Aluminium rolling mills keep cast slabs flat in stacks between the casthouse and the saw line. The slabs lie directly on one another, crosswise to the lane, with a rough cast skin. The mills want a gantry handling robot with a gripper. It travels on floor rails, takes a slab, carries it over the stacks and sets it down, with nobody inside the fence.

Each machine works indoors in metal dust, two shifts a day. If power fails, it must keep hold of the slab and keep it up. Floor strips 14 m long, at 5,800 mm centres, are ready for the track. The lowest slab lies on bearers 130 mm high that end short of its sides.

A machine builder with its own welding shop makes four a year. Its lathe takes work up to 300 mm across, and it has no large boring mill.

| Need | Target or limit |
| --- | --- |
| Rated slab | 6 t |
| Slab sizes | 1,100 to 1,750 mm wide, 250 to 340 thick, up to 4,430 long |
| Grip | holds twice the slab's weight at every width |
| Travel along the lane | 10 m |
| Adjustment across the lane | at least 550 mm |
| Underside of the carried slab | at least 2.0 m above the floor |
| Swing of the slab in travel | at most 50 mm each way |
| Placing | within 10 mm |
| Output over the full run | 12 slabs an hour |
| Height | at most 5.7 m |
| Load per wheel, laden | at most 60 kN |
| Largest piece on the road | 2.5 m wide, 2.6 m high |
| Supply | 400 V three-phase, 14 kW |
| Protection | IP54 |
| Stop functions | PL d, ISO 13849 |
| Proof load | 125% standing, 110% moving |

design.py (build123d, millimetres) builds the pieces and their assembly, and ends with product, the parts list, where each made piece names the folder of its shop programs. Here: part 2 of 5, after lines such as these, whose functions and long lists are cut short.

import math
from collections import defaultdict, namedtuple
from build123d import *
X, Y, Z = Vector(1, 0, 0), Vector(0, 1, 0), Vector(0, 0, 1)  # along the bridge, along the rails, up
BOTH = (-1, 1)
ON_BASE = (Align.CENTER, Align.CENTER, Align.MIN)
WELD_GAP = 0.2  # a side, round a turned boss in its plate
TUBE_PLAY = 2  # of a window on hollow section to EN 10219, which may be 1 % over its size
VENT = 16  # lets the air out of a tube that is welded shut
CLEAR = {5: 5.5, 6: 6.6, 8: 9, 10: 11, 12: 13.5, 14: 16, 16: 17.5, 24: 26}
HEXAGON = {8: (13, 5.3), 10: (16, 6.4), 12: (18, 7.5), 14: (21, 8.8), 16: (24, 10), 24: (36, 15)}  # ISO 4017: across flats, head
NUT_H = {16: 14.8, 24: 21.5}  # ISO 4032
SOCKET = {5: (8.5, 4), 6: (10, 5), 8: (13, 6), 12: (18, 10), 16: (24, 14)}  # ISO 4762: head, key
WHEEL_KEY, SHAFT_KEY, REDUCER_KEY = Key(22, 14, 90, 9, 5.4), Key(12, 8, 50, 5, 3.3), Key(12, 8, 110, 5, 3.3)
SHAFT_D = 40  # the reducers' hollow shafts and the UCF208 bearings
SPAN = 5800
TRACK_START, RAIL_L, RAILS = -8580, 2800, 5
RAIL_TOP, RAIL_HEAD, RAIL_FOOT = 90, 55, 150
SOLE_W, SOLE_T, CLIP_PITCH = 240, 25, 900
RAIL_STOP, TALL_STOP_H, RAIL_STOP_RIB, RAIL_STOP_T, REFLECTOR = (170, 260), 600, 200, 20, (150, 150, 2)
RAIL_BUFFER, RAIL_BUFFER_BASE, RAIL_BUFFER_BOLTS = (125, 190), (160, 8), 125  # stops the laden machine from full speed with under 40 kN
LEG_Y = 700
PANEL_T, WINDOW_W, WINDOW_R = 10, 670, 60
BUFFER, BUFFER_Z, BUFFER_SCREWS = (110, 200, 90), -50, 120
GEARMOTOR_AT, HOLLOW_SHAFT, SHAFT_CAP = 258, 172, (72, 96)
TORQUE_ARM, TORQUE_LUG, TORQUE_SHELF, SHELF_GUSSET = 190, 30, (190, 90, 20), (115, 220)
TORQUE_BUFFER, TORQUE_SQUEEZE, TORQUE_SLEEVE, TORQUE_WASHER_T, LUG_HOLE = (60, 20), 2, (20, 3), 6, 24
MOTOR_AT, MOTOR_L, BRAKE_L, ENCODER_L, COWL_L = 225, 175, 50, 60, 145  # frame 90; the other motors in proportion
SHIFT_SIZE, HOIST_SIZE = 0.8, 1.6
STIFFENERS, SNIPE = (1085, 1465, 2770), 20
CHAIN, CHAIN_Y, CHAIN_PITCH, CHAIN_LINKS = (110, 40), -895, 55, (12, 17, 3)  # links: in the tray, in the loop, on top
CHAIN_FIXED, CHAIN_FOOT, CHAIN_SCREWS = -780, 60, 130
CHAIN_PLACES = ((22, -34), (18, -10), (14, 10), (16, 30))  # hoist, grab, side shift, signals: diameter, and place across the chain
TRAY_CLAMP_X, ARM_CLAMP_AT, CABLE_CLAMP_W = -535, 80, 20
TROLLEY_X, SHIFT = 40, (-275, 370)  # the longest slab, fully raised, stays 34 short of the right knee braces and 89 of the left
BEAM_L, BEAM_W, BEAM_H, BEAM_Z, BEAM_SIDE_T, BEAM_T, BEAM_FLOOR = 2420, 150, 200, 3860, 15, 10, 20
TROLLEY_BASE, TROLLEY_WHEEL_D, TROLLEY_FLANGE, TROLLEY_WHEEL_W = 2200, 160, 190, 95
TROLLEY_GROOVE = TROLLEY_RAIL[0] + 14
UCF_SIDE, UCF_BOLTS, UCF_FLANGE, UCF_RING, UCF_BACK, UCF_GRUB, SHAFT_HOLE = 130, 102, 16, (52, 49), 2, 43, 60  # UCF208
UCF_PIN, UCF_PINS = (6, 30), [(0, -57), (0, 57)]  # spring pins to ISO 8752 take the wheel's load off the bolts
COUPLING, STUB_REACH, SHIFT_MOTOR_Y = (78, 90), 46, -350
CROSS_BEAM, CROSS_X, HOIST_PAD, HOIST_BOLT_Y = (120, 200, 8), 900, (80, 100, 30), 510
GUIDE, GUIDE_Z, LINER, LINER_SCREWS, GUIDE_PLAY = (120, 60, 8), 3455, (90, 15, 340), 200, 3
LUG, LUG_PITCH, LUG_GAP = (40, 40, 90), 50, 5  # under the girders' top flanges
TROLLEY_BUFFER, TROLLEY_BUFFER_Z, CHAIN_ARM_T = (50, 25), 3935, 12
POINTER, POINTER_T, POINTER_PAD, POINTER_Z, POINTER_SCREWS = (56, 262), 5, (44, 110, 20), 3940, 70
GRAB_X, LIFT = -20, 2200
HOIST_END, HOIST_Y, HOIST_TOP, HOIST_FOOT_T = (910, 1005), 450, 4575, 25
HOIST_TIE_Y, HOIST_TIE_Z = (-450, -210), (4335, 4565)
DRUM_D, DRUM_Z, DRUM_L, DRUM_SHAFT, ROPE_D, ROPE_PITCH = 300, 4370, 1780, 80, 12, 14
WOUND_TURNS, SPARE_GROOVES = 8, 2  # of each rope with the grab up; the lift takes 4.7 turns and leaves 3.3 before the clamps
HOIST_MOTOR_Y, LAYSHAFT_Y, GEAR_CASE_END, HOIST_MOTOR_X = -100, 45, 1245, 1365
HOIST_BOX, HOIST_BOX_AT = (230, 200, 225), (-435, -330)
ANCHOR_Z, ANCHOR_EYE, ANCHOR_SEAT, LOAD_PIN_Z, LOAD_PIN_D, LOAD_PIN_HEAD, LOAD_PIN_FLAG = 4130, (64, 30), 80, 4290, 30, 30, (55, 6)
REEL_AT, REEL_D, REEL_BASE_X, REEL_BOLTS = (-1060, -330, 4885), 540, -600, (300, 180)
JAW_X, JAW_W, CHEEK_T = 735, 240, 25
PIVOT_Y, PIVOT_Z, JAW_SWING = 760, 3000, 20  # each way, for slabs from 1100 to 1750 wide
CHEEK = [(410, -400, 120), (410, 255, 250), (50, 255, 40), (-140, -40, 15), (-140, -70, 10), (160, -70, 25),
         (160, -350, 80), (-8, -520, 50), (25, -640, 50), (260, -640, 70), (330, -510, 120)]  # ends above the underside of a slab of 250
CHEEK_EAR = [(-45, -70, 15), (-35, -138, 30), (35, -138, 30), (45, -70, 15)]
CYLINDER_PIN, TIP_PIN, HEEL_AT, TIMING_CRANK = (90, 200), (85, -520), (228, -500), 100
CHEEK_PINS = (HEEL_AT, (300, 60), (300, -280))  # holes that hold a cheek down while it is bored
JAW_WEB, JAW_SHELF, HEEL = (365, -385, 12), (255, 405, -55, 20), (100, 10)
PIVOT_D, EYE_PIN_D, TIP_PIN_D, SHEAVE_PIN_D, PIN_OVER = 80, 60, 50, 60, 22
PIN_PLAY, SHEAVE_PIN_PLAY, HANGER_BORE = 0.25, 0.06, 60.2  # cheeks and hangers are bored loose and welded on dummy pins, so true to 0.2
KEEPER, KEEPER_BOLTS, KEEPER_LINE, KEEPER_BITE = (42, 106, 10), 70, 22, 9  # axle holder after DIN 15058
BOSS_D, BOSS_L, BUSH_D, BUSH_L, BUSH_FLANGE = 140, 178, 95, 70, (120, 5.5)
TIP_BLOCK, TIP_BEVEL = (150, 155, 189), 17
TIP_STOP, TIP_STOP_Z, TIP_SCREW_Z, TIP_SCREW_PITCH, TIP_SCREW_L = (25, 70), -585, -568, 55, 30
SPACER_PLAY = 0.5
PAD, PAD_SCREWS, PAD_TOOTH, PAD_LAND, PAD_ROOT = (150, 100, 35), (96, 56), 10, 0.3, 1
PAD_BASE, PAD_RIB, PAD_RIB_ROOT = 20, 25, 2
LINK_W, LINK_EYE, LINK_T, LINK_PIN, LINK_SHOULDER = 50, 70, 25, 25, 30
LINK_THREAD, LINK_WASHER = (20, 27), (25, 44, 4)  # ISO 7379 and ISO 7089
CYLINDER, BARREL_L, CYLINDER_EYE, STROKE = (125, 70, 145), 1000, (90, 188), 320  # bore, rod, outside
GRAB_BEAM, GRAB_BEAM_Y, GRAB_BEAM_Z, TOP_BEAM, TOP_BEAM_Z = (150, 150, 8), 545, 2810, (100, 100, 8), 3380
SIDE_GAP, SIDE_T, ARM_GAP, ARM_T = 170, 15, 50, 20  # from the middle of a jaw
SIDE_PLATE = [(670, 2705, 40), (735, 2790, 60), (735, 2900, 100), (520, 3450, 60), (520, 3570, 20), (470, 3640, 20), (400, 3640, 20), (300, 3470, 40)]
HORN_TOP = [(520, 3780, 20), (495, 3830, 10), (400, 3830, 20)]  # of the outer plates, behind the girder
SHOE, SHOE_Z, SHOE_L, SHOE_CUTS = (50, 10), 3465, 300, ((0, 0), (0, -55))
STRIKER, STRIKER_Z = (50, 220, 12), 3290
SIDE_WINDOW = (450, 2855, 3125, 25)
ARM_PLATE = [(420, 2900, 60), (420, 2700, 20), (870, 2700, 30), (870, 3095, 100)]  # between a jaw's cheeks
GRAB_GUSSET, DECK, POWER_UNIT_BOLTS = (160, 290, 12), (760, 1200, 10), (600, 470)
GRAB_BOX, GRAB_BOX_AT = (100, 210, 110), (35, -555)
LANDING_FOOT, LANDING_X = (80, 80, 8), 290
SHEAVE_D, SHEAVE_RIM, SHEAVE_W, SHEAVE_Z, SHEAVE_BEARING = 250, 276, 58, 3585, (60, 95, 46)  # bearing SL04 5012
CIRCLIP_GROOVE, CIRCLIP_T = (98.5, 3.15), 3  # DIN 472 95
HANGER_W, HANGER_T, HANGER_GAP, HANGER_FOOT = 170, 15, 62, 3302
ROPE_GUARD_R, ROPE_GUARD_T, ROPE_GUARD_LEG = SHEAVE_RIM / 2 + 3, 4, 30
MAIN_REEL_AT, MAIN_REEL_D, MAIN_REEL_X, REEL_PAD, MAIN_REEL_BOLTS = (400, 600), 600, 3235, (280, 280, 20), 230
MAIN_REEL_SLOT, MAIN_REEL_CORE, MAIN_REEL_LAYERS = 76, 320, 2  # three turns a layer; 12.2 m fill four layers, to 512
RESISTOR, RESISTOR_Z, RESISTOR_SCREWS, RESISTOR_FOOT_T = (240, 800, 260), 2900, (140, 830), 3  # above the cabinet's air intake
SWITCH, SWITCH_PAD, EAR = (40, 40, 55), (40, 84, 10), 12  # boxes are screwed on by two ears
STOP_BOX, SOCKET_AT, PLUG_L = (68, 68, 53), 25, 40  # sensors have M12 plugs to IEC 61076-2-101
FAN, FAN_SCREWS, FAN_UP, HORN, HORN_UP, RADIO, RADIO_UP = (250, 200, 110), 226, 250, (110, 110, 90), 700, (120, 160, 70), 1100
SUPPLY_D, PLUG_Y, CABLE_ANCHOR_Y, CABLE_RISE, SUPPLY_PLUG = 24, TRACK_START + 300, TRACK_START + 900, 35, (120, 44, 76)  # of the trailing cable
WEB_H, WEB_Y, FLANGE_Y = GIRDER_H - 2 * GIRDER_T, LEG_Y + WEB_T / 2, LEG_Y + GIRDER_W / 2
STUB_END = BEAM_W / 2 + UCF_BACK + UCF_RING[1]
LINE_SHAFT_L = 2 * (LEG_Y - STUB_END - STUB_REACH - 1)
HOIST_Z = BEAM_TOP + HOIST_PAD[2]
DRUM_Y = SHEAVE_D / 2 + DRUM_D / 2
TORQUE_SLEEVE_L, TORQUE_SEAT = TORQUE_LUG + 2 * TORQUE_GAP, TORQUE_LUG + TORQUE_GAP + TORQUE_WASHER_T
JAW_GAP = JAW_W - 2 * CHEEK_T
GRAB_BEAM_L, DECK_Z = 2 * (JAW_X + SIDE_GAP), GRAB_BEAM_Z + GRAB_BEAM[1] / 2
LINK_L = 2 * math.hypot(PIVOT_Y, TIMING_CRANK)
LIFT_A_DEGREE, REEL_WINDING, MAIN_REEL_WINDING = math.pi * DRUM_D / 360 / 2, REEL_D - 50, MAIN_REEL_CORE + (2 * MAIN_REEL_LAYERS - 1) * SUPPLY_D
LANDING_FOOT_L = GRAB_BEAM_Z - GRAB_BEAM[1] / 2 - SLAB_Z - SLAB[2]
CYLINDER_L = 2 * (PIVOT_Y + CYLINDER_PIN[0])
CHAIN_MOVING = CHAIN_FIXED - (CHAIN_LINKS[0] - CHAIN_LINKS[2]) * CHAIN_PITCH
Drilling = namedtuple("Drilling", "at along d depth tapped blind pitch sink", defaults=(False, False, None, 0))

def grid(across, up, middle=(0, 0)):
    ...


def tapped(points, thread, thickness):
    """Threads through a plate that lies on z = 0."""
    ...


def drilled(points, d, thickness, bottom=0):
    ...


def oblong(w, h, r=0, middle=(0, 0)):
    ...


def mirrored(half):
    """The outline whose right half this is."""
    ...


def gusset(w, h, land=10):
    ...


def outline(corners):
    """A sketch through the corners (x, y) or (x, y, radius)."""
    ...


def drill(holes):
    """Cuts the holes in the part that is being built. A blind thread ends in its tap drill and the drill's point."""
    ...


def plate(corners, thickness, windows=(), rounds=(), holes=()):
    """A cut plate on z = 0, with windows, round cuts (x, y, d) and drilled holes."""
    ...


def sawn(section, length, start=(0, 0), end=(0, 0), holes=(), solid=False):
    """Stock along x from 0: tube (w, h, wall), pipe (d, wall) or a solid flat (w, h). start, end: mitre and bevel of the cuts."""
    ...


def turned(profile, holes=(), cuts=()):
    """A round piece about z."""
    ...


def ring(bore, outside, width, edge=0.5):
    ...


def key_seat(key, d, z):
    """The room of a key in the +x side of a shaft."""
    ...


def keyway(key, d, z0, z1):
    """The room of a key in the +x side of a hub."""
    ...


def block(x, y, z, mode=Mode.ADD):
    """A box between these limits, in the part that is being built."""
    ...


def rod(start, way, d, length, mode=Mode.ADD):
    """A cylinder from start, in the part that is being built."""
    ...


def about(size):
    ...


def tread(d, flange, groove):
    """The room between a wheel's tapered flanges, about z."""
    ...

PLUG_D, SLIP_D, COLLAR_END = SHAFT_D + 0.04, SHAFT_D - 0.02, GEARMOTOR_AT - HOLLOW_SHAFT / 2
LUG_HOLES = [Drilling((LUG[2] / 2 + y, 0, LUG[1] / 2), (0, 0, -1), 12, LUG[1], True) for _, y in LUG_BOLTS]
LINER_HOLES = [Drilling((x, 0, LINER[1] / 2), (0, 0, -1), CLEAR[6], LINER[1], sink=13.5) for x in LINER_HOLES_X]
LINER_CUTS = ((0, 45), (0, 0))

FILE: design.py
def make_anti_lift_lug():
    """Keeps the trolley's wheels from climbing off their rails."""
    return sawn(LUG[:2], LUG[2], holes=LUG_HOLES, solid=True)


def make_guide_liner():
    return sawn(LINER[:2], LINER[2], *LINER_CUTS, holes=LINER_HOLES, solid=True)


CHAIN_ARM_HOLES = tapped([(CHAIN_MOVING + x, CHAIN_Y + k * CHAIN_SCREWS / 2) for x in (CHAIN_FOOT - 15, ARM_CLAMP_AT) for k in BOTH], 6, CHAIN_ARM_T)


def make_chain_arm():
    x, y, root = CHAIN_MOVING, CHAIN_Y - CHAIN_SCREWS / 2 - 15, TROLLEY_X - BEAM_L / 2
    corners = [(x + 15, y, 10), (x + 100, y, 10), (x + 100, -FLANGE_Y - 20, 20), (root + 110, -LEG_Y - 40, 10),
               (root + 110, -LEG_Y + 45, 10), (x + 70, -LEG_Y + 45, 30), (x + 15, -LEG_Y - 20, 30)]
    return plate(corners, CHAIN_ARM_T, holes=CHAIN_ARM_HOLES)


POINTER_HOLES = [(0, k * POINTER_SCREWS / 2) for k in BOTH]
POINTER_PAD_HOLES = tapped(POINTER_HOLES, 8, POINTER_PAD[2])


def make_pointer_pad():
    return plate(oblong(*POINTER_PAD[:2], 4), POINTER_PAD[2], holes=POINTER_PAD_HOLES)


def make_pointer():
    top = POINTER_PAD[1] / 2
    return plate(mirrored([(3, top - POINTER[1]), (POINTER[0] / 2, top - POINTER[1] + 40, 5), (POINTER[0] / 2, top, 6)]), POINTER_T, rounds=[(x, y, CLEAR[8]) for x, y in POINTER_HOLES])


SHIFT_ARM_L = TROLLEY_X + TROLLEY_BASE / 2 - TORQUE_SEAT - (GRAB_X + CROSS_X + CROSS_BEAM[0] / 2)
SHIFT_ARM_HOLES = [Drilling((SHIFT_ARM_L, -SHIFT_SIZE * TORQUE_ARM, TORQUE_SHELF[2] / 2), (-1, 0, 0), 12, 26, True, True)]


def make_shift_torque_arm():
    y = -SHIFT_SIZE * TORQUE_ARM
    return plate([(0, y - 30, 20), (SHIFT_ARM_L, y - 30), (SHIFT_ARM_L, y + 30), (80, y + 50, 30), (50, 80, 10), (0, 80)], TORQUE_SHELF[2], holes=SHIFT_ARM_HOLES)


TROLLEY_WHEEL = ring(SHAFT_D, TROLLEY_FLANGE, TROLLEY_WHEEL_W, 1)
TROLLEY_SPACER = ring(SHAFT_D + 0.2, UCF_RING[0], (BEAM_W - TROLLEY_WHEEL_W) / 2 + UCF_BACK - SPACER_PLAY)


def make_trolley_wheel():
    groove = Pos(0, 0, TROLLEY_WHEEL_W / 2) * tread(TROLLEY_WHEEL_D, TROLLEY_FLANGE, TROLLEY_GROOVE)
    return turned(TROLLEY_WHEEL, cuts=[groove, keyway(SHAFT_KEY, SHAFT_D, 0, TROLLEY_WHEEL_W)])


def make_trolley_spacer():
    return turned(TROLLEY_SPACER)


def pin_profile(d, z0, z1, edge=1):
    return [(0, z0), (d, z0, edge), (d, z1, edge), (0, z1)]


IDLER_STUB, DRIVE_STUB = pin_profile(SLIP_D, -STUB_END, STUB_END), pin_profile(SLIP_D, -STUB_END - STUB_REACH, STUB_END)


def make_idler_stub():
    return turned(IDLER_STUB, cuts=[key_seat(SHAFT_KEY, SHAFT_D, 0)])


def make_drive_stub():
    return turned(DRIVE_STUB, cuts=[key_seat(SHAFT_KEY, SHAFT_D, 0)])


def make_line_shaft():
    """Bright bar h9."""
    return turned([(0, -LINE_SHAFT_L / 2), (SHAFT_D, -LINE_SHAFT_L / 2), (SHAFT_D, LINE_SHAFT_L / 2), (0, LINE_SHAFT_L / 2)], cuts=[key_seat(REDUCER_KEY, SHAFT_D, SHIFT_MOTOR_Y)])


# Grab frame; its cross plates are drawn in (y, z) of the raised grab

def tube_hole(tube, middle):
    """The plate hangs on the tube's top face; the corners clear the sharpest that such tube has."""
    return oblong(tube[0] + TUBE_PLAY, tube[1] + TUBE_PLAY, 1.5 * tube[2], (middle[0], middle[1] - TUBE_PLAY / 2))


BEAM_PLACES = [(k * GRAB_BEAM_Y, GRAB_BEAM_Z) for k in BOTH]
SIDE_OPENING = oblong(SIDE_WINDOW[0], SIDE_WINDOW[2] - SIDE_WINDOW[1], SIDE_WINDOW[3], (0, (SIDE_WINDOW[1] + SIDE_WINDOW[2]) / 2))


def make_grab_beam():
    return sawn(GRAB_BEAM, GRAB_BEAM_L)


def make_top_beam():
    return sawn(TOP_BEAM, GRAB_BEAM_L)


def make_landing_foot():
    """Four of these carry the grab when it is parked on a slab, or overruns. At work the hoist stops by the slab sensor, with the feet up to 100
    above the slab, so that the jaws' toes end above what it lies on, even if a slab of 250 lies on a wider one."""
    return sawn(LANDING_FOOT, LANDING_FOOT_L)


def make_inner_plate():
    return plate(mirrored(SIDE_PLATE), SIDE_T, [SIDE_OPENING, tube_hole(TOP_BEAM, (0, TOP_BEAM_Z)), *[tube_hole(GRAB_BEAM, p) for p in BEAM_PLACES]])


def make_outer_plate():
    half = [*SIDE_PLATE[:4], *HORN_TOP, SIDE_PLATE[-1]]
    return plate(mirrored(half), SIDE_T, [SIDE_OPENING], [(y, z, VENT) for y, z in [(0, TOP_BEAM_Z), *BEAM_PLACES]])


def make_horn_shoe():
    """Slides up a guide's liner; its upper end is the lead-in."""
    return sawn(SHOE, SHOE_L, *SHOE_CUTS, solid=True)


def make_switch_striker():
    """The top switch looks down on it."""
    w, h, t = STRIKER
    return plate([(0, 0), (w, 0, 20), (w, h, 20), (0, h)], t)


def make_arm_plate():
    """Ties the pivots of two opposing jaws together."""
    return plate(mirrored(ARM_PLATE), ARM_T, [tube_hole(GRAB_BEAM, p) for p in BEAM_PLACES], [(k * PIVOT_Y, PIVOT_Z, BOSS_D + 2 * WELD_GAP) for k in BOTH])


def make_grab_gusset():
    return plate([(SNIPE, 0), *gusset(*GRAB_GUSSET[:2], 15)[1:], (0, SNIPE)], GRAB_GUSSET[2])


DECK_HOLES = tapped(grid(*POWER_UNIT_BOLTS), 10, DECK[2]) + tapped([(GRAB_BOX_AT[0] + k * (GRAB_BOX[1] + EAR) / 2, GRAB_BOX_AT[1]) for k in BOTH], 5, DECK[2])


def make_deck():
    return plate(oblong(*DECK[:2], 10), DECK[2], [oblong(500, 800, 60)], holes=DECK_HOLES)


def keeper_holes(pin, d, way=(1, 0)):
    """The two bolts of the keeper that lies on that side of a pin."""
    out = d / 2 - KEEPER_BITE + KEEPER_LINE
    return [(pin[0] + way[0] * out + way[1] * k * KEEPER_BOLTS / 2, pin[1] + way[1] * out + way[0] * k * KEEPER_BOLTS / 2) for k in BOTH]


HANGER_BORES = [(0, SHEAVE_Z, HANGER_BORE)]
HANGER_HOLES = tapped(keeper_holes((0, SHEAVE_Z), SHEAVE_PIN_D, (0, -1)), 12, HANGER_T)


def make_sheave_hanger():
    half = [(HANGER_W / 2, HANGER_FOOT, 15), (HANGER_W / 2, SHEAVE_Z + HANGER_W / 2, 70)]
    return plate(mirrored(half), HANGER_T, [tube_hole(TOP_BEAM, (0, TOP_BEAM_Z))], HANGER_BORES, HANGER_HOLES)


def make_rope_guard():
    """Wraps the lower half of a sheave a quarter of the rope's thickness off its rim, so that a slack rope stays in the groove. One leg lies on z = 0."""
    outside = ROPE_GUARD_R + ROPE_GUARD_T
    with BuildPart() as guard:
        with BuildSketch(Plane.XZ):
            with Locations((0, outside)):
                Circle(outside)
                Circle(ROPE_GUARD_R, mode=Mode.SUBTRACT)
                Rectangle(outside, 2 * outside, align=(Align.MAX, Align.CENTER), mode=Mode.SUBTRACT)
            with Locations((0, 0), (0, outside + ROPE_GUARD_R)):
                Rectangle(ROPE_GUARD_LEG, ROPE_GUARD_T, align=(Align.MAX, Align.MIN))
        extrude(amount=HANGER_GAP / 2, both=True)
    return guard.part


SHEAVE_SHOULDER, GROOVE_R, GROOVE_ANGLE = (SHEAVE_W - SHEAVE_BEARING[2]) / 2, 0.53 * ROPE_D, 45
SHEAVE_SEAT, SHEAVE_BORE = SHEAVE_BEARING[1] - 0.03, SHEAVE_BEARING[1] - 8  # N7, as the outer ring turns
SHEAVE = [(SHEAVE_BORE, 0, 0.5), (SHEAVE_RIM, 0, 2), (SHEAVE_RIM, SHEAVE_W, 2), (SHEAVE_SEAT, SHEAVE_W, 0.5), (SHEAVE_SEAT, SHEAVE_SHOULDER), (SHEAVE_BORE, SHEAVE_SHOULDER)]
GROOVE_CENTRE = (SHEAVE_D - ROPE_D) / 2 + GROOVE_R
SHEAVE_SPACER = ring(SHEAVE_PIN_D + 0.2, SHEAVE_PIN_D + 12, (HANGER_GAP - SHEAVE_BEARING[2]) / 2 - SPACER_PLAY)


def make_sheave():
    """Rope groove to DIN 15061."""
    half = math.radians(GROOVE_ANGLE / 2)
    apex = GROOVE_CENTRE - GROOVE_R / math.sin(half)
    mouth = (SHEAVE_RIM - apex) * math.tan(half)
    with BuildPart() as sheave:
        add(turned(SHEAVE))
        rod((0, 0, SHEAVE_W - SHEAVE_SHOULDER), Z, *CIRCLIP_GROOVE, Mode.SUBTRACT)
        revolve(Plane.XZ * outline([(apex, SHEAVE_W / 2, GROOVE_R), (SHEAVE_RIM, SHEAVE_W / 2 - mouth), (SHEAVE_RIM, SHEAVE_W / 2 + mouth)]), axis=Axis.Z, mode=Mode.SUBTRACT)
    return sheave.part


def make_sheave_spacer():
    return turned(SHEAVE_SPACER)


KEEPER_SLOT = KEEPER[2] + 0.3
SHEAVE_PIN_GRIP = HANGER_GAP + 2 * HANGER_T


def kept_pin(d, grip, play=PIN_PLAY):
    """A ground pin with a slot on its +x side for the keeper."""
    with BuildPart() as pin:
        add(turned(pin_profile(d - play, 0, grip + PIN_OVER, 2)))
        block((d / 2 - KEEPER_BITE, d), about(d), (grip, grip + KEEPER_SLOT), Mode.SUBTRACT)
    return pin.part


def make_sheave_pin():
    return kept_pin(SHEAVE_PIN_D, SHEAVE_PIN_GRIP, SHEAVE_PIN_PLAY)


def make_pivot_pin():
    return kept_pin(PIVOT_D, JAW_W)


def make_cylinder_pin():
    return kept_pin(EYE_PIN_D, JAW_W)


def make_tip_pin():
    return kept_pin(TIP_PIN_D, JAW_W)


def make_keeper():
    return plate(oblong(*KEEPER[:2], 3, (KEEPER[0] / 2, 0)), KEEPER[2], rounds=[(KEEPER_LINE, k * KEEPER_BOLTS / 2, CLEAR[12]) for k in BOTH])


BOSS = ring(BUSH_D, BOSS_D, BOSS_L, 1)
BOSS_HOLES = [Drilling((BOSS_D / 2, 0, BOSS_L / 2), (-1, 0, 0), 8, (BOSS_D - BUSH_D) / 2 + 1, True, pitch=1)]
BUSH_SEAT, BUSH_BORE = BUSH_D + 0.08, PIVOT_D + 0.08  # the bore closes to size as the bush is pressed in
BUSH = [(BUSH_BORE, -BUSH_L, 1), (BUSH_SEAT, -BUSH_L, 1), (BUSH_SEAT, 0), (BUSH_FLANGE[0], 0, 0.5), (*BUSH_FLANGE, 0.5), (BUSH_BORE, BUSH_FLANGE[1], 1)]


def make_pivot_boss():
    """Bored once it is welded into its arm plates. The room between its two bushes holds the grease."""
    return turned(BOSS, BOSS_HOLES)


def make_pivot_bush():
    return turned(BUSH)


# Jaws

CHEEK_BORES = [(0, 0, PIVOT_D), (*CYLINDER_PIN, EYE_PIN_D), (*TIP_PIN, TIP_PIN_D)]
CHEEK_HOLES = drilled(CHEEK_PINS, CLEAR[8], CHEEK_T)


def keeper_cheek_holes(crank):
    """The tip's keeper is bolted through the cheek into the tip block; the timing link's pin stands at crank."""
    return [*CHEEK_HOLES, *tapped(keeper_holes((0, 0), PIVOT_D) + keeper_holes(CYLINDER_PIN, EYE_PIN_D), 12, CHEEK_T),
            *drilled(keeper_holes(TIP_PIN, TIP_PIN_D), CLEAR[12], CHEEK_T), *tapped([(0, crank)], LINK_THREAD[0], CHEEK_T)]


def make_jaw_cheek():
    return plate(CHEEK, CHEEK_T, rounds=CHEEK_BORES, holes=CHEEK_HOLES)


def make_front_jaw_cheek():
    return plate(CHEEK, CHEEK_T, rounds=CHEEK_BORES, holes=keeper_cheek_holes(TIMING_CRANK))


def make_rear_jaw_cheek():
    return plate(CHEEK[:5] + CHEEK_EAR + CHEEK[5:], CHEEK_T, rounds=CHEEK_BORES, holes=keeper_cheek_holes(-TIMING_CRANK))


def make_jaw_web():
    return plate(oblong(JAW_SHELF[2] - JAW_WEB[1], JAW_GAP), JAW_WEB[2])


def make_jaw_shelf():
    return plate(oblong(JAW_SHELF[1] - JAW_SHELF[0], JAW_GAP), JAW_SHELF[3])


def make_jaw_heel():
    return sawn(HEEL, JAW_GAP)


TIP_SCREWS = [(k * TIP_SCREW_PITCH, TIP_SCREW_Z) for k in (-1, 0, 1)]
TIP_STOP_HOLES = [Drilling((JAW_GAP / 2 + x, -TIP_STOP[0] / 2, z - TIP_STOP_Z), (0, 1, 0), 12, TIP_STOP[0], True) for x, z in TIP_SCREWS]


def make_tip_stop():
    """The slab's weight would turn the tip block about its pin; the block leans on three screws in this, which take up its play."""
    return sawn(TIP_STOP, JAW_GAP, holes=TIP_STOP_HOLES, solid=True)


TIP_FLARE = TIP_BLOCK[0] / 2 * math.tan(math.radians(TIP_BEVEL))
TIP_OUTLINE = [(x, k * (TIP_BLOCK[1] / 2 + way * TIP_FLARE)) for x, k, way in ((0, -1, -1), (TIP_BLOCK[0], -1, 1), (TIP_BLOCK[0], 1, 1), (0, 1, -1))]
TIP_HOLES = [*[Drilling((x, y, 0), (0, 0, 1), 12, 24, True, True) for x, y in keeper_holes((TIP_PIN[0], 0), TIP_PIN_D)],
             *[Drilling((0, y, z), (1, 0, 0), 16, 24, True, True) for z, y in grid(*PAD_SCREWS, (TIP_BLOCK[2] / 2, 0))]]


def make_jaw_tip_block():
    return plate(TIP_OUTLINE, TIP_BLOCK[2], rounds=[(TIP_PIN[0], 0, TIP_PIN_D)], holes=TIP_HOLES)


PAD_CROWN, PAD_SEAT, PAD_COUNTERBORE = TIP_PIN[0] + PAD[2], 9, 26
PAD_CRESTS = [(y, math.sqrt(PAD_CROWN ** 2 - y ** 2) - TIP_PIN[0]) for y in range(-PAD[1] // 2, PAD[1] // 2 + 1, PAD_TOOTH)]
PAD_GROOVES = [((y0 + y1 + z0 - z1) / 2, (z0 + z1 - PAD_TOOTH + PAD_LAND) / 2) for (y0, z0), (y1, z1) in zip(PAD_CRESTS, PAD_CRESTS[1:])]


def make_jaw_pad():
    """Level teeth of 90 degrees on a crown about the tip pin, so that two or three of them bite at any angle of the jaw."""
    w, h, t = PAD
    lands = [[(max(y - PAD_LAND / 2, -h / 2), z), (min(y + PAD_LAND / 2, h / 2), z)] for y, z in PAD_CRESTS]
    teeth = [corner for root, land in zip(PAD_GROOVES, lands[1:]) for corner in ((*root, PAD_ROOT), *land)]
    with BuildPart() as pad:
        extrude(Plane.YZ * outline([(h / 2, 0), (-h / 2, 0), *lands[0], *teeth][::-1]), amount=w / 2, both=True)
        rib = mirrored([(w / 2, 0), (w / 2, PAD_BASE), (PAD_RIB / 2, PAD_BASE, PAD_RIB_ROOT), (PAD_RIB / 2, t + 1)])
        extrude(Plane.XZ * outline(rib), amount=h / 2, both=True, mode=Mode.INTERSECT)
        with Locations([(x, y, t) for x, y in grid(*PAD_SCREWS)]):
            CounterBoreHole(CLEAR[16] / 2, PAD_COUNTERBORE / 2, t - PAD_SEAT)
    return pad.part


LINK_HOLES = drilled([(0, 0), (LINK_L, 0)], LINK_PIN, LINK_T)


def make_timing_link():
    """From above one jaw's pivot to below the other's, so that both swing alike within a degree."""
    with BuildPart() as link:
        with BuildSketch():
            Rectangle(LINK_L, LINK_W, align=(Align.MIN, Align.CENTER))
            with Locations((0, 0), (LINK_L, 0)):
                Circle(LINK_EYE / 2)
        extrude(amount=LINK_T)
        drill(LINK_HOLES)
    return link.part


# Standard parts

def hexagon(flats, height):
    with BuildPart() as part:
        with BuildSketch():
            RegularPolygon(flats / 2, 6, major_radius=False)
        extrude(amount=height)
    return part.part


def make_bolt(d, length):
    with BuildPart() as bolt:
        add(hexagon(*HEXAGON[d]))
        rod((0, 0, 0), -Z, d, length)
    return bolt.part


def make_nut(d):
    with BuildPart() as nut:
        add(hexagon(HEXAGON[d][0], NUT_H[d]))
        rod((0, 0, 0), Z, d, NUT_H[d], Mode.SUBTRACT)
    return nut.part


def socket(key, top, depth):
    with Locations((0, 0, top - depth)):
        add(hexagon(key, depth), mode=Mode.SUBTRACT)


def make_cap_screw(d, length):
    with BuildPart() as screw:
        rod((0, 0, 0), Z, SOCKET[d][0], d)
        rod((0, 0, 0), -Z, d, length)
        socket(SOCKET[d][1], d, 0.55 * d)
    return screw.part


def make_countersunk_screw(d, length):
    with BuildPart() as screw:
        add(turned([(0, -length), (d, -length), (d, -0.62 * d), (2.24 * d, 0), (0, 0)]))
        socket(4, 0, 0.4 * d)
    return screw.part


def make_set_screw(d, length):
    with BuildPart() as screw:
        rod((0, 0, 0), -Z, d, length)
        socket(d / 2, 0, length / 2)
    return screw.part


def make_link_pin():
    """Shoulder screw to ISO 7379, its shoulder on z = 0."""
    (d, length), shoulder, top = LINK_THREAD, LINK_PIN - 0.05, LINK_SHOULDER + 16
    with BuildPart() as screw:
        add(turned([(0, -length), (d, -length, 1), (d, 0), (shoulder, 0), (shoulder, LINK_SHOULDER), (36, LINK_SHOULDER), (36, top, 1), (0, top)]))
        socket(12, top, 9)
    return screw.part


def make_link_washer():
    bore, outside, t = LINK_WASHER
    return turned([(bore, 0), (outside, 0), (outside, t), (bore, t)])


def make_key(key):
    with BuildPart() as part:
        with BuildSketch():
            SlotOverall(key.length, key.w)
        extrude(amount=key.h)
    return part.part


def make_grease_nipple():
    with BuildPart() as nipple:
        add(turned([(0, -6), (8, -6), (8, 0), (4.5, 0), (4.5, 6), (6.5, 8), (4, 11), (0, 11)]))
        add(hexagon(9, 3))
    return nipple.part


def make_angled_nipple():
    """DIN 71412 C; its head looks along x."""
    with BuildPart() as nipple:
        add(hexagon(9, 12.5))
        rod((0, 0, 0), -Z, 8, 5.5)
        with Locations(Plane((4, 0, 8), z_dir=X)):
            add(turned([(0, 0), (4.5, 0), (4.5, 5), (6.5, 7), (4, 10), (0, 10)]))
    return nipple.part


def make_spring_pin():
    d, length = UCF_PIN
    with BuildPart() as pin:
        add(turned([(d - 2.4, -length), (d, -length, 0.6), (d, 0, 0.6), (d - 2.4, 0)]))
        block((0, d), about(0.6), (-length, 0), Mode.SUBTRACT)
    return pin.part


def make_seal(bore, outside, width):
    return turned([(bore, 0), (outside, 0), (outside, width), (outside - 4, width), (outside - 4, 2), (bore + 4, 2), (bore + 3, width - 2), (bore, width - 2)])


def make_inner_ring(bore, outside, width):
    race = bore + (outside - bore) / 4
    rib = [(race + 5, width), (race + 5, width - 2.9), (race, width - 2.9)]
    return turned([(bore, 0, 1), *[(d, width - z) for d, z in rib], *reversed(rib), (bore, width, 1)])


def make_outer_ring(bore, outside, width):
    """With its rollers."""
    race, rim = bore + (outside - bore) / 4 + 0.1, outside - (outside - bore) / 4
    return turned([(race, 3), (rim, 3), (rim, 0), (outside, 0, 1), (outside, width, 1), (rim, width), (rim, width - 3), (race, width - 3)])


def make_circlip():
    with BuildPart() as clip:
        with BuildSketch():
            Circle(CIRCLIP_GROOVE[0] / 2)
            with Locations((2, 0)):
                Circle(CIRCLIP_GROOVE[0] / 2 - 6.5, mode=Mode.SUBTRACT)
            with Locations([(CIRCLIP_GROOVE[0] / 2 - 7, k * 13) for k in BOTH]):
                Circle(5)
                Circle(1.75, mode=Mode.SUBTRACT)
            Rectangle(CIRCLIP_GROOVE[0], 18, align=(Align.MIN, Align.CENTER), mode=Mode.SUBTRACT)
        extrude(amount=CIRCLIP_T)
    return clip.part


def make_flange_bearing():
    with BuildPart() as housing:
        with BuildSketch():
            RectangleRounded(UCF_SIDE, UCF_SIDE, (UCF_SIDE - UCF_BOLTS) / 2)
        extrude(amount=UCF_FLANGE)
        with Locations((0, 0, UCF_FLANGE)):
            Cone(49, 45, 20, align=ON_BASE)
        rod((0, 0, 0), Z, UCF_RING[0] + 0.1, 40, Mode.SUBTRACT)
        rod((0, 0, 0), Z, 80, 10, Mode.SUBTRACT)
        rod((0, 0, 32), Z, 72, 4, Mode.SUBTRACT)
        drill(drilled(grid(UCF_BOLTS, UCF_BOLTS), CLEAR[14], UCF_FLANGE) + drilled(UCF_PINS, UCF_PIN[0], UCF_FLANGE))
    return housing.part


def make_flange_bearing_ring():
    return turned([(d, z + UCF_BACK, edge) for d, z, edge in ring(SHAFT_D, *UCF_RING)], [Drilling((UCF_RING[0] / 2, 0, UCF_GRUB), (-1, 0, 0), 8, 8)])


def make_coupling():
    """One-piece clamp coupling, slit along its length, with four screws across the slit."""
    d, length = COUPLING
    with BuildPart() as coupling:
        add(turned(ring(SHAFT_D, d, length, 1)))
        block((0, d), (-1, 1), (0, length), Mode.SUBTRACT)
        for k in range(4):
            rod((29, 16, length * (2 * k + 1) / 8), Y, 14, d, Mode.SUBTRACT)
            rod((29, 16, length * (2 * k + 1) / 8), Y, 13, 8)
    return coupling.part


def make_buffer():
    w, h, depth = BUFFER
    with BuildPart() as buffer:
        extrude(Plane.XZ * outline(mirrored([(w / 2, 0), (w / 2, depth, w / 2 - 5)])), amount=h / 2, both=True)
        for k in BOTH:
            rod((0, k * BUFFER_SCREWS / 2, 0), Z, 12, 22, Mode.SUBTRACT)
    return buffer.part


def make_rail_buffer():
    (d, h), (side, t) = RAIL_BUFFER, RAIL_BUFFER_BASE
    with BuildPart() as buffer:
        add(plate(oblong(side, side, 12), t, holes=drilled(grid(RAIL_BUFFER_BOLTS, RAIL_BUFFER_BOLTS), CLEAR[12], t)))
        add(turned([(0, t), (d, t), (d, h, 10), (0, h)]))
    return buffer.part


def make_reflector():
    return plate(oblong(*REFLECTOR[:2], 4), REFLECTOR[2])


def make_torque_buffer():
    """Drawn at its free height, about its middle."""
    d, h = TORQUE_BUFFER
    return turned([(bore, z - h / 2, edge) for bore, z, edge in ring(TORQUE_SLEEVE[0], d, h, 2)])


def make_trolley_buffer():
    d, h = TROLLEY_BUFFER
    return turned([(0, -BEAM_T), (10, -BEAM_T), (10, 0), (d, 0), (d, h, 4), (0, h)])


def make_rail():
    """Along y, with its sole plate and clips; the floor anchors are left out."""
    foot = SOLE_T
    half = [(SOLE_W / 2, 0), (SOLE_W / 2, foot), (RAIL_FOOT / 2, foot), (RAIL_FOOT / 2, foot + 9),
            (16, foot + 18), (16, RAIL_TOP - 29), (RAIL_HEAD / 2, RAIL_TOP - 25), (RAIL_HEAD / 2, RAIL_TOP, 4)]
    with BuildPart() as rail:
        extrude(Plane.XZ * outline(mirrored(half)), amount=RAIL_L / 2, both=True)
        with Locations((0, 0, foot)), GridLocations(RAIL_FOOT + 20, CLIP_PITCH, 2, RAIL_L // CLIP_PITCH):
            Box(44, 90, 20, align=ON_BASE)
    return rail.part


# Gearmotors, drawn at the size of the travel drive and in proportion for the others. A motor stands along z on its flange.

BEVEL = ((48, 10), (72, 15))  # the pinion's pitch cone: distance from the output axis, and radius
MOTOR_SHAFT, OUTPUT_D, CASE, MOTOR_BOX = 24, 70, (136, 180, 85, 150), ((-60, 60), (-140, -70), (20, 155))
MOTOR_GLANDS = [(-80, -110, z) for z in (85, 125)]


def sized(part, size):
    return part if size == 1 else scale(part, size, about=(0, 0, 0))


def make_gear_case(size=1):
    """Helical-bevel reducer: hollow shaft along x, torque lug toward +y. The lug takes the same rubber buffers at every size."""
    w, depth, below, above = CASE
    with BuildPart() as case:
        block(about(w), about(depth), (-below, above))
        fillet(case.edges().filter_by(Axis.X), 16)
        rod((2 - HOLLOW_SHAFT / 2, 0, 0), X, 124, HOLLOW_SHAFT - 4)
        add(turned([(0, above), (118, above), (140, MOTOR_AT - 10), (165, MOTOR_AT - 10), (165, MOTOR_AT), (0, MOTOR_AT)]))
        for x in (-w / 2 + 4, 0, w / 2 - 4):  # ribs
            block((x - 4, x + 4), (-depth / 2 - 6, -depth / 2), (45, above - 16))
        block(about(96), (-depth / 2 - 3, -depth / 2), (-35, 30))  # rating plate
        block(about(TORQUE_BUFFER[0] / size), (depth / 2, TORQUE_ARM + TORQUE_BUFFER[0] / 2 / size), (-TORQUE_LUG / size, 0))
        rod((0, TORQUE_ARM, 0), -Z, LUG_HOLE / size, TORQUE_LUG / size, Mode.SUBTRACT)
        block(about(w - 20), about(depth - 20), (10 - below, above - 10), Mode.SUBTRACT)
        rod((-HOLLOW_SHAFT / 2, 0, 0), X, OUTPUT_D + 0.1, HOLLOW_SHAFT, Mode.SUBTRACT)
        rod((0, 0, 0), Z, MOTOR_SHAFT + 0.1, MOTOR_AT, Mode.SUBTRACT)
    return sized(case.part, size)


def make_output_shaft(size=1):
    """Along z, with its bevel wheel; the helical stages before that are left out."""
    half = [(OUTPUT_D, HOLLOW_SHAFT / 2), (OUTPUT_D, CASE[0] / 2 - 10.1), (86, CASE[0] / 2 - 10.1)]
    (r0, z0), (r1, z1) = BEVEL
    wheel = [(86, 36), (2 * r1, 30), (2 * r1, z1 + 0.4), (2 * r0, z0 + 0.4), (86, z0 + 0.4)]
    outside = [(size * d, size * z) for d, z in [*half, *wheel, *[(d, -z) for d, z in reversed(half)]]]
    end = outside[0][1]
    return turned([(SHAFT_D, -end), (SHAFT_D, end), *outside], cuts=[keyway(SHAFT_KEY, SHAFT_D, -end, end)])

def make_motor_frame(size=1):
    with BuildPart() as frame:
        add(turned([(0, 0), (165, 0), (165, 12), (154, 12), (154, MOTOR_L - 12), (165, MOTOR_L - 12), (165, MOTOR_L), (0, MOTOR_L)]))
        with Locations((0, 0, 12)), PolarLocations(82, 20, 9):  # cooling fins
            Box(16, 4, MOTOR_L - 27, align=ON_BASE)
        block(*MOTOR_BOX)
        for x, y, z in MOTOR_GLANDS:
            rod((x, y, z), X, 26, 20)
        rod((0, 0, 12), Z, 136, MOTOR_L - 24, Mode.SUBTRACT)
        rod((0, 0, 0), Z, MOTOR_SHAFT + 0.1, MOTOR_L, Mode.SUBTRACT)
    return sized(frame.part, size)


def make_stator(size=1):
    return sized(turned([(96, 17), (126, 17), (126, 35), (136, 35), (136, 140), (126, 140), (126, 158), (96, 158), (96, 140), (90, 140), (90, 35), (96, 35)]), size)


def make_rotor(size=1, geared=True):
    """Pinion, cage and brake disc on one shaft; that of a gearmotor has a bevel pinion and a fan."""
    (r0, z0), (r1, z1) = BEVEL
    reach = MOTOR_AT - r1 if geared else HOIST_PINION_AT
    steps = [(32, 12.1, 35), (89.4, 35, 140), (32, 140, MOTOR_L - 12.1), (110, MOTOR_L + 0.5, MOTOR_L + 8.5)]
    steps += [(150, MOTOR_L + BRAKE_L + 8, MOTOR_L + BRAKE_L + 20) if geared else (30, -reach, 40 - reach)]
    with BuildPart() as rotor:
        rod((0, 0, -reach), Z, MOTOR_SHAFT, reach + MOTOR_L + BRAKE_L + (60 if geared else 30))
        for d, start, end in steps:
            rod((0, 0, start), Z, d, end - start)
        if geared:
            with Locations((0, 0, r0 - MOTOR_AT)):
                Cone(z0, z1, r1 - r0, align=ON_BASE)
    return sized(rotor.part, size)


def make_brake(size=1):
    """Its springs clamp the rotor's disc when the coil has no current."""
    return sized(turned([(114, 0), (130, 0), (130, BRAKE_L, 4), (MOTOR_SHAFT + 1, BRAKE_L), (MOTOR_SHAFT + 1, 9), (114, 9)]), size)


def make_encoder(size=1):
    return sized(turned([(MOTOR_SHAFT + 0.2, 0), (58, 0), (58, ENCODER_L, 2), (0, ENCODER_L), (0, 32), (MOTOR_SHAFT + 0.2, 32)]), size)


def make_fan_cowl(size=1):
    with BuildPart() as cowl:
        shell = [(82.5, -10), (96, -10), (96, COWL_L, 22), (0, COWL_L), (0, COWL_L - 2), (94, COWL_L - 2, 20), (94, -8), (82.5, -8)]
        revolve(Plane.XZ * outline(shell), axis=Axis.Z)
        with Locations((0, 0, COWL_L - 1)), PolarLocations(52, 12):  # air inlet
            Box(32, 10, 4, mode=Mode.SUBTRACT)
    return sized(cowl.part, size)


# The hoist, about the grab's middle and at its true height

DRUM_WHEEL, LAY_WHEEL, LAY_PINION, DRUM_STUB = (370, 1035, 1110), (240, 1130, 1190), 88, (12, 25)
CASE_WALL, HOIST_PINION_AT, ENCODER_SCREWS, DRUM_SWITCH_SCREWS = 15, 151, [(-65, -65), (65, 65)], [(-68, 0), (68, 0)]
HOIST_THREADS = [*[Drilling((x, y, HOIST_TIE_Z[1]), (0, 0, -1), 12, 20) for x, y in grid(*REEL_BOLTS, (REEL_BASE_X, REEL_AT[1]))],
                 *[Drilling((k * (JAW_X - ANCHOR_SEAT / 2), -SHEAVE_D / 2, LOAD_PIN_Z + LOAD_PIN_FLAG[0]), (k, 0, 0), 8, 14) for k in BOTH],
                 *[Drilling((HOIST_BOX_AT[0] + k * (HOIST_BOX[1] + EAR) / 2, HOIST_BOX_AT[1], HOIST_TIE_Z[0]), (0, 0, 1), 5, 10) for k in BOTH],
                 *[Drilling((-HOIST_END[1], DRUM_Y + y, DRUM_Z), (1, 0, 0), 6, 20) for y, _ in DRUM_SWITCH_SCREWS]]
BRAKE_THREADS = [Drilling((x, y, HOIST_SIZE * BRAKE_L), (0, 0, -1), 5, 10) for x, y in ENCODER_SCREWS]


def make_hoist_frame():
    (x0, x1), (y0, y1), (z0, z1) = HOIST_END, HOIST_TIE_Y, HOIST_TIE_Z
    with BuildPart() as frame:
        for side, top in ((-1, HOIST_TOP - 95), (1, HOIST_TOP)):
            end = [(-HOIST_Y, HOIST_Z), (HOIST_Y + 30, HOIST_Z), (HOIST_Y + 30, HOIST_TOP, 80), (y1, HOIST_TOP), (y0 + 60, top - 0.5), (y0, top - 0.5)]
            extrude(Plane.YZ.offset(side * x0) * outline(end), amount=side * (x1 - x0))
            block((side * (CROSS_X - 45), side * x1), about(2 * HOIST_BOLT_Y + 100), (HOIST_Z, HOIST_Z + HOIST_FOOT_T))
            with Locations((side * JAW_X, -SHEAVE_D / 2, 0)):  # the fork of a rope's load pin
                block(about(ANCHOR_SEAT), (y1 + SHEAVE_D / 2, 45), (z0, z0 + 120))
                block(about(ANCHOR_SEAT), about(80), (LOAD_PIN_Z - 40, z0))
                block(about(ANCHOR_EYE[1] + 1), about(80), (LOAD_PIN_Z - 40, z0), Mode.SUBTRACT)
            rod((side * JAW_X - ANCHOR_SEAT / 2, -SHEAVE_D / 2, LOAD_PIN_Z), X, LOAD_PIN_D, ANCHOR_SEAT, Mode.SUBTRACT)
            rod((side * JAW_X, y0, z0 + 85), -Y, 80, 8)
            add(Pos(side * JAW_X, DRUM_Y, DRUM_Z) * rope_guide())
        block(about(40), (y1, 20), (z0, z0 + 20))  # holds the spiral cable
        extrude(Plane.YZ * outline(oblong(y1 - y0, z1 - z0, 16, (sum(HOIST_TIE_Y) / 2, sum(HOIST_TIE_Z) / 2))), amount=x0, both=True)
        block((-x0, x0), (y0 + 10, y1 - 10), (z0 + 10, z1 - 25), Mode.SUBTRACT)
        block((-x0, x0), (DRUM_Y - 40, DRUM_Y + 60), (HOIST_Z + HOIST_FOOT_T, DRUM_Z - 195))  # rear tie, which the rope guides stand on
        block((350, 430), (y0 - 2, y0), (z0 + 90, z0 + 150))  # rating plate
        for x, z in ((170, z0 + 105), (170, z0 + 160), (x0 + 40, z1 - 55), (-x0 - 25, z0 + 45), (-x0 - 25, z0 + 105)):
            rod((x, y0, z), Y, 28, 10, Mode.SUBTRACT)
        rod((-x1, DRUM_Y, DRUM_Z), X, DRUM_SHAFT + 0.1, 2 * x1, Mode.SUBTRACT)
        for x, y in grid(2 * CROSS_X, 2 * HOIST_BOLT_Y):
            rod((x, y, HOIST_Z), Z, CLEAR[24], HOIST_FOOT_T, Mode.SUBTRACT)
        drill(HOIST_THREADS)
    return frame.part


def make_hoist_drum():
    """Along z. The ropes are clamped at its ends and wind toward its middle. Its left and right grooves are drawn as rings."""
    end, barrel = DRUM_L / 2, DRUM_D - 2
    with BuildPart() as drum:
        with BuildSketch(Plane.XZ):
            half = [(barrel / 2, end - 20), (185, end - 20), (185, end), (60, end), (60, HOIST_END[0] - 0.2), (DRUM_SHAFT / 2, HOIST_END[0] - 0.2)]
            wheel = [(DRUM_SHAFT / 2, DRUM_WHEEL[1]), (DRUM_WHEEL[0] / 2, DRUM_WHEEL[1]), (DRUM_WHEEL[0] / 2, DRUM_WHEEL[2]), (0, DRUM_WHEEL[2])]
            stub = [(0, -DRUM_STUB[1] - HOIST_END[1]), (DRUM_STUB[0] / 2, -DRUM_STUB[1] - HOIST_END[1]), (DRUM_STUB[0] / 2, 5 - HOIST_END[1]), (DRUM_SHAFT / 2, 5 - HOIST_END[1])]
            Polygon(*stub, *[(r, -z) for r, z in reversed(half)], *half, *wheel,
                    (0, end - 20), (130, end - 20), (130, 20 - end), (0, 20 - end), align=None)
            with Locations([(DRUM_D / 2, side * (JAW_X + k * ROPE_PITCH)) for side in BOTH for k in range(-SPARE_GROOVES, WOUND_TURNS + 1)]):
                Circle(GROOVE_R, mode=Mode.SUBTRACT)
        revolve(axis=Axis.Z)
        for side in BOTH:  # rope clamps
            with Locations((0, 0, side * (end - 36))), PolarLocations(DRUM_D / 2 + 7, 3, 0, 90):
                Box(22, 40, 30)
    return drum.part


def rope_guide():
    """Keeps the turns in their grooves; the rope leaves through its open front. It stands still."""
    with BuildPart() as guide:
        rod((-25, 0, 0), X, 380, 50)
        block(about(50), (-40, 60), (-200, -150))
        rod((-25, 0, 0), X, DRUM_D + ROPE_D + 4, 50, Mode.SUBTRACT)
        block(about(50), (-200, -DRUM_D / 2 + 30), (-200, 30), Mode.SUBTRACT)
    return guide.part


def make_rope_anchor():
    """Wedge socket, whose eye hangs on the load pin. Its swing on that pin is left out."""
    (d, w), h = ANCHOR_EYE, LOAD_PIN_Z - ANCHOR_Z
    with BuildPart() as anchor:
        extrude(Plane.YZ * outline(mirrored([(13, 0), (d / 2, 90), (d / 2, h + d / 2, d / 2 - 1)])), amount=w / 2, both=True)
        rod((-w / 2, 0, h), X, LOAD_PIN_D, w, Mode.SUBTRACT)
    return anchor.part


def make_load_pin():
    """Along -z from its flag, whose screw keeps it from turning and sliding."""
    reach, t = LOAD_PIN_FLAG
    with BuildPart() as pin:
        add(plate(oblong(40, reach + 35, 12, (0, reach / 2 - 2.5)), t, holes=drilled([(0, reach)], CLEAR[8], t)))
        rod((0, 0, -ANCHOR_SEAT), Z, LOAD_PIN_D - 0.05, ANCHOR_SEAT + LOAD_PIN_HEAD)
    return pin.part


def make_hoist_gear_case():
    x0, x1, y1 = HOIST_END[1], GEAR_CASE_END, DRUM_Y + 215
    shape = [(-HOIST_Y, 4130, 50), (y1, 4130, 150), (y1, DRUM_Z + 215, 200), (100, DRUM_Z + 215, 200), (-150, 4510, 200), (-HOIST_Y, 4500, 50)]
    with BuildPart() as case:
        extrude(Plane.YZ.offset(x0) * outline(shape), amount=x1 - x0)
        fillet(case.edges().group_by(Axis.X)[-1], 25)
        for z, t, out in ((4325, 24, 18), (4255, 10, 8), (4205, 10, 8)):  # the joint's flange and two ribs
            extrude(Plane.XY.offset(z - t / 2) * outline([(x0, -HOIST_Y - out), (x1 + out, -HOIST_Y - out, 35), (x1 + out, HOIST_MOTOR_Y - 150), (x0, HOIST_MOTOR_Y - 150)]), amount=t)
        with Locations(Plane((x1 - 25, HOIST_MOTOR_Y, DRUM_Z), z_dir=X)):
            bell = HOIST_MOTOR_X - x1 + 25
            add(turned([(0, 0), (270, 0), (270, 45), (240, 60), (240, bell - 20), (290, bell - 20), (290, bell), (0, bell)]))
        room = [(y + CASE_WALL * (1 if y < 0 else -1), z + CASE_WALL * (1 if z < 4300 else -1), r - CASE_WALL) for y, z, r in shape]
        extrude(Plane.YZ.offset(x0 + CASE_WALL) * outline(room), amount=x1 - x0 - 2 * CASE_WALL - 10, mode=Mode.SUBTRACT)
        rod((x0, DRUM_Y, DRUM_Z), X, DRUM_SHAFT + 0.1, CASE_WALL, Mode.SUBTRACT)
        rod((x0 + 5, LAYSHAFT_Y, DRUM_Z), X, 40.1, x1 - x0 - 15, Mode.SUBTRACT)
        rod((x1 - 30, HOIST_MOTOR_Y, DRUM_Z), X, HOIST_SIZE * (MOTOR_SHAFT + 0.1), 200, Mode.SUBTRACT)
    return case.part


def make_hoist_layshaft():
    """Along z."""
    x0, x1 = HOIST_END[1], GEAR_CASE_END
    with BuildPart() as shaft:
        for d, z0, z1 in ((40, x0 + 5.2, x1 - 10.2), (60, x0 + CASE_WALL + 0.2, x1 - CASE_WALL - 10.2), (LAY_PINION, *DRUM_WHEEL[1:]), LAY_WHEEL):
            rod((0, 0, z0), Z, d, z1 - z0)
    return shaft.part


def make_hoist_brake():
    with BuildPart() as brake:
        add(make_brake(HOIST_SIZE))
        drill(BRAKE_THREADS)
    return brake.part


def make_hoist_encoder():
    """On the diamond flange of the brake's hand release."""
    with BuildPart() as encoder:
        add(make_encoder(HOIST_SIZE))
        add(turned(ring(60, 202, 4), drilled(ENCODER_SCREWS, CLEAR[5], 4)))
        extrude(Plane.XY.offset(56) * outline([(0, -110, 40), (135, 0, 25), (0, 110, 40), (-135, 0, 25)]), amount=22)
    return encoder.part


def make_drum_switch():
    """The stub on the drum's shaft turns its gears, through a coupling inside it that is left out."""
    bore, depth = DRUM_STUB[0] + 4, DRUM_STUB[1] + 5
    return turned([(0, depth), (bore, depth), (bore, 0), (150, 0), (150, 15), (120, 15), (120, 130, 10), (0, 130)], drilled(DRUM_SWITCH_SCREWS, CLEAR[6], 15))


def make_grab_reel_stand():
    """Base, pedestal and slip ring box, about the reel's middle."""
    x, base = REEL_BASE_X - REEL_AT[0], HOIST_TIE_Z[1] - REEL_AT[2]
    with BuildPart() as stand:
        block((x - 195, x + 195), about(240), (-135, 150))
        fillet(stand.edges().filter_by(Axis.X), 20)
        block((x - 180, x + 180), about(REEL_BOLTS[1] + 40), (base, base + 12))
        block((x - 100, x + 100), about(100), (base, -135))
        rod((-90, 0, 0), X, 50, x - 100)
        rod((-112, 0, 0), X, 70, 22)
        for bx, by in grid(*REEL_BOLTS, (x, 0)):
            rod((bx, by, base), Z, CLEAR[12], 12, Mode.SUBTRACT)
    return stand.part


def make_grab_reel():
    """Along z: spool and spring case. The cable that is wound on it is drawn as its core."""
    end = REEL_BASE_X - REEL_AT[0] - 195.2
    return turned([(50.1, -89.8), (REEL_D, -89.8), (REEL_D, -82), (REEL_D - 70, -82), (REEL_D - 70, 82), (REEL_D, 82), (REEL_D, 90), (400, 90), (400, end, 25), (50.1, end)])


MAIN_REEL_HUB = MAIN_REEL_SLOT / 2 + 24


def make_main_reel_stand():
    """Along z from its pad: flange, slip ring box and spindle."""
    near, far = [MAIN_REEL_X - SPAN / 2 - PANEL_T / 2 - REEL_PAD[2] + k * (MAIN_REEL_HUB + 0.2) for k in BOTH]
    with BuildPart() as stand:
        extrude(outline(oblong(MAIN_REEL_BOLTS + 36, MAIN_REEL_BOLTS + 36, 15)), amount=12)
        add(turned([(0, 0), (220, 0), (220, near, 15), (50, near), (50, far), (90, far), (90, far + 15, 4), (0, far + 15)]))
        drill(drilled(grid(MAIN_REEL_BOLTS, MAIN_REEL_BOLTS), CLEAR[12], 12))
    return stand.part


def make_main_reel():
    """The cable under the turn that runs off is drawn as its core."""
    slot, hub = MAIN_REEL_SLOT / 2, MAIN_REEL_HUB
    half = [(200, hub), (MAIN_REEL_D - 40, slot + 6), (MAIN_REEL_D - 40, hub - 2), (MAIN_REEL_D, hub - 2), (MAIN_REEL_D, slot), (MAIN_REEL_WINDING - SUPPLY_D, slot)]
    return turned([(50.1, -hub), (50.1, hub), *half, *[(d, -z) for d, z in reversed(half)]])


CHAIN_CHEEK, CHAIN_PIN = 4, 12


def chain_half(x, way, outer):
    """The two cheeks round one pivot of the cable chain: the outer ones have holes, the inner ones pins."""
    (w, h), t = CHAIN, CHAIN_CHEEK
    for k in BOTH:
        y = k * (w / 2 - (0 if outer else t + 0.2))
        block((x, x + way * (h / 2 + 1)), (y, y - k * (t - 0.2)), about(h))
        rod((x, y, 0), -k * Y, h, t - 0.2)
        rod((x, k * w / 2, 0), -k * Y, CHAIN_PIN + 0.2 * outer, t + 0.2, Mode.SUBTRACT if outer else Mode.ADD)


def chain_frame(x0, x1, bottom):
    (w, h), t = CHAIN, CHAIN_CHEEK
    block((x0, x1), about(w), (bottom, h / 2))
    block((x0, x1), about(w - 4 * t), about(h - 2 * t), Mode.SUBTRACT)


def make_chain_link():
    with BuildPart() as link:
        chain_frame(CHAIN[1] / 2 + 0.5, CHAIN_PITCH - CHAIN[1] / 2 - 0.5, -CHAIN[1] / 2)
        chain_half(0, 1, True)
        chain_half(CHAIN_PITCH, -1, False)
    return link.part


def make_chain_end(drop, outer):
    """About its pivot."""
    with BuildPart() as end:
        chain_frame(CHAIN[1] / 2 + 0.5, CHAIN_FOOT, -drop)
        chain_half(0, 1, outer)
        block((CHAIN_FOOT - 30, CHAIN_FOOT), about(CHAIN_SCREWS + 20), (-drop, 4 - drop))
        drill(drilled([(CHAIN_FOOT - 15, k * CHAIN_SCREWS / 2) for k in BOTH], CLEAR[6], 4, -drop))
    return end.part


def make_cable_clamp(drop):
    """Grips the chain's cables, which run along x at drop above its foot, so that it alone takes their pull."""
    with BuildPart() as clamp:
        block(about(CABLE_CLAMP_W), about(CHAIN[0]), (0, drop + CHAIN[1] / 2))
        block(about(CABLE_CLAMP_W), about(CHAIN_SCREWS + 20), (0, 4))
        for d, across in CHAIN_PLACES:
            rod((-CABLE_CLAMP_W / 2, across, drop), X, d, CABLE_CLAMP_W, Mode.SUBTRACT)
        drill(drilled([(0, k * CHAIN_SCREWS / 2) for k in BOTH], CLEAR[6], 4))
    return clamp.part


def make_supply_plug():
    """Along z from its gland: hood and insert."""
    w, h, depth = SUPPLY_PLUG
    with BuildPart() as plug:
        rod((0, 0, 0), Z, SUPPLY_D + 16, 40)
        extrude(Plane.XY.offset(40) * outline(oblong(w, h, 6)), amount=depth)
        extrude(Plane.XY.offset(40 + depth) * outline(oblong(w - 16, h - 14, 2)), amount=18)
    return plug.part


# Hydraulics

BARREL_FROM, PISTON_AT, ROD_PORT, BORE_END = 60, 770, 905, 920


def eye():
    rod((-CYLINDER_EYE[1] / 2, 0, 0), X, *CYLINDER_EYE)
    rod((-CYLINDER_EYE[1] / 2, 0, 0), X, EYE_PIN_D, CYLINDER_EYE[1], Mode.SUBTRACT)


def make_cylinder_barrel():
    """Along y from its cross tube; the block on top holds the load-holding valves. Seals and the oil's passages are left out."""
    bore, shaft, outside = CYLINDER
    with BuildPart() as barrel:
        block(about(100), (0, BARREL_FROM), about(60))
        rod((0, BARREL_FROM, 0), Y, outside, BARREL_L - BARREL_FROM)
        block(about(110), (BARREL_FROM + 10, BARREL_FROM + 110), (50, outside / 2 + 60))
        rod((0, ROD_PORT, 0), Z, 30, outside / 2 + 25)
        rod((0, BARREL_FROM + 100, outside / 2 + 12), Y, 15, ROD_PORT - BARREL_FROM - 100)
        rod((0, BORE_END, 0), -Y, bore, STROKE + 60, Mode.SUBTRACT)
        rod((0, BARREL_FROM + 40, 0), Y, bore - 10, BORE_END - STROKE - BARREL_FROM - 125, Mode.SUBTRACT)  # the barrel's dead length
        rod((0, PISTON_AT, 0), Y, shaft + 0.1, BARREL_L, Mode.SUBTRACT)
        eye()
    return barrel.part


def make_cylinder_rod():
    """Along -y from its cross tube."""
    bore, shaft, _ = CYLINDER
    with BuildPart() as ram:
        rod((0, 0, 0), -Y, shaft, CYLINDER_L - PISTON_AT)
        rod((0, PISTON_AT - CYLINDER_L, 0), -Y, bore - 0.1, 60)
        eye()
    return ram.part


POWER_PORTS = {side: [(side * 110, -160 + 40 * k, 275) for k in range(2)] for side in BOTH}


def make_power_unit():
    """Tank, accumulator, motor, pump and valve block on one base; the oil's passages are left out."""
    with BuildPart() as unit:
        extrude(outline(oblong(POWER_UNIT_BOLTS[0] + 50, POWER_UNIT_BOLTS[1] + 50, 15)), amount=8)
        block(about(520), (10, 250), (8, 230))
        with Locations(Plane((-200, 130, 285), z_dir=X)):
            add(turned(pin_profile(120, 0, 400, 25)))
        with Locations(Plane((-255, -130, 103), z_dir=X)):
            add(turned([(0, 0), (195, 0, 15), (195, 330), (140, 350), (140, 400), (100, 400), (100, 500, 8), (0, 500)]))
        block((-220, 40), (-200, -60), (8, 40))
        block(about(220), (-190, 10), (190, 310))
        drill(drilled(grid(*POWER_UNIT_BOLTS), CLEAR[10], 8))
    return unit.part


# Electrics

def ears(size):
    """A plate under a box, with a screw hole at each end."""
    block(about(min(size[0], 30)), about(size[1] + 2 * EAR + 2), (0, 4))
    drill(drilled([(0, k * (size[1] + EAR) / 2) for k in BOTH], CLEAR[5], 4))


def make_box(size):
    """A closed box with a lid, on z = 0."""
    w, h, depth = size
    with BuildPart() as box:
        extrude(outline(oblong(w - 2, h - 2, 4)), amount=depth - 10)
        extrude(Plane.XY.offset(depth - 10) * outline(oblong(w, h, 5)), amount=10)
        ears(size)
    return box.part


def make_vented_box(size):
    """An inverter, with cooling slots down both sides."""
    w, h, depth = size
    with BuildPart() as box:
        add(make_box(size))
        with Locations((0, 0, depth / 3)), GridLocations(w - 2, h / 8, 2, 6):
            Box(10, h / 16, depth / 2, mode=Mode.SUBTRACT)
    return box.part


def make_braking_resistor(size):
    """On two feet; closed against the dust, so that its walls shed the heat."""
    w, h, depth = size
    with BuildPart() as resistor:
        extrude(outline(oblong(w, h, 4)), amount=depth)
        with GridLocations(RESISTOR_SCREWS[0], 1, 2, 1):
            Box(30, RESISTOR_SCREWS[1] + 24, RESISTOR_FOOT_T, align=ON_BASE)
        drill(drilled(grid(*RESISTOR_SCREWS), CLEAR[8], RESISTOR_FOOT_T))
    return resistor.part


def make_radio_receiver():
    with BuildPart() as radio:
        add(make_box(RADIO))
        rod((RADIO[0] / 3, RADIO[1] / 2 - 1, RADIO[2] / 2), Y, 12, 150)  # aerial
    return radio.part


SOCKET_THREAD, SWITCH_SOCKET, STOP_GLAND = (12, 10), (SWITCH[0] / 2 - 1, 0, SOCKET_AT), (22, 22)


def make_sensor_plug():
    return turned([(0, SOCKET_THREAD[1] + 2), (SOCKET_THREAD[0], SOCKET_THREAD[1] + 2), (SOCKET_THREAD[0], 0), (17, 0, 1), (17, 14), (15, 14), (15, PLUG_L - 10), (11, PLUG_L), (0, PLUG_L)])


def photo_switch(lens, way):
    with BuildPart() as switch:
        add(make_box(SWITCH))
        rod(SWITCH_SOCKET, X, *SOCKET_THREAD)
        rod(lens, -way, 24, 3, Mode.SUBTRACT)
    return switch.part


def make_limit_switch():
    """Looks away from its pad."""
    return photo_switch((0, 0, SWITCH[2]), Z)
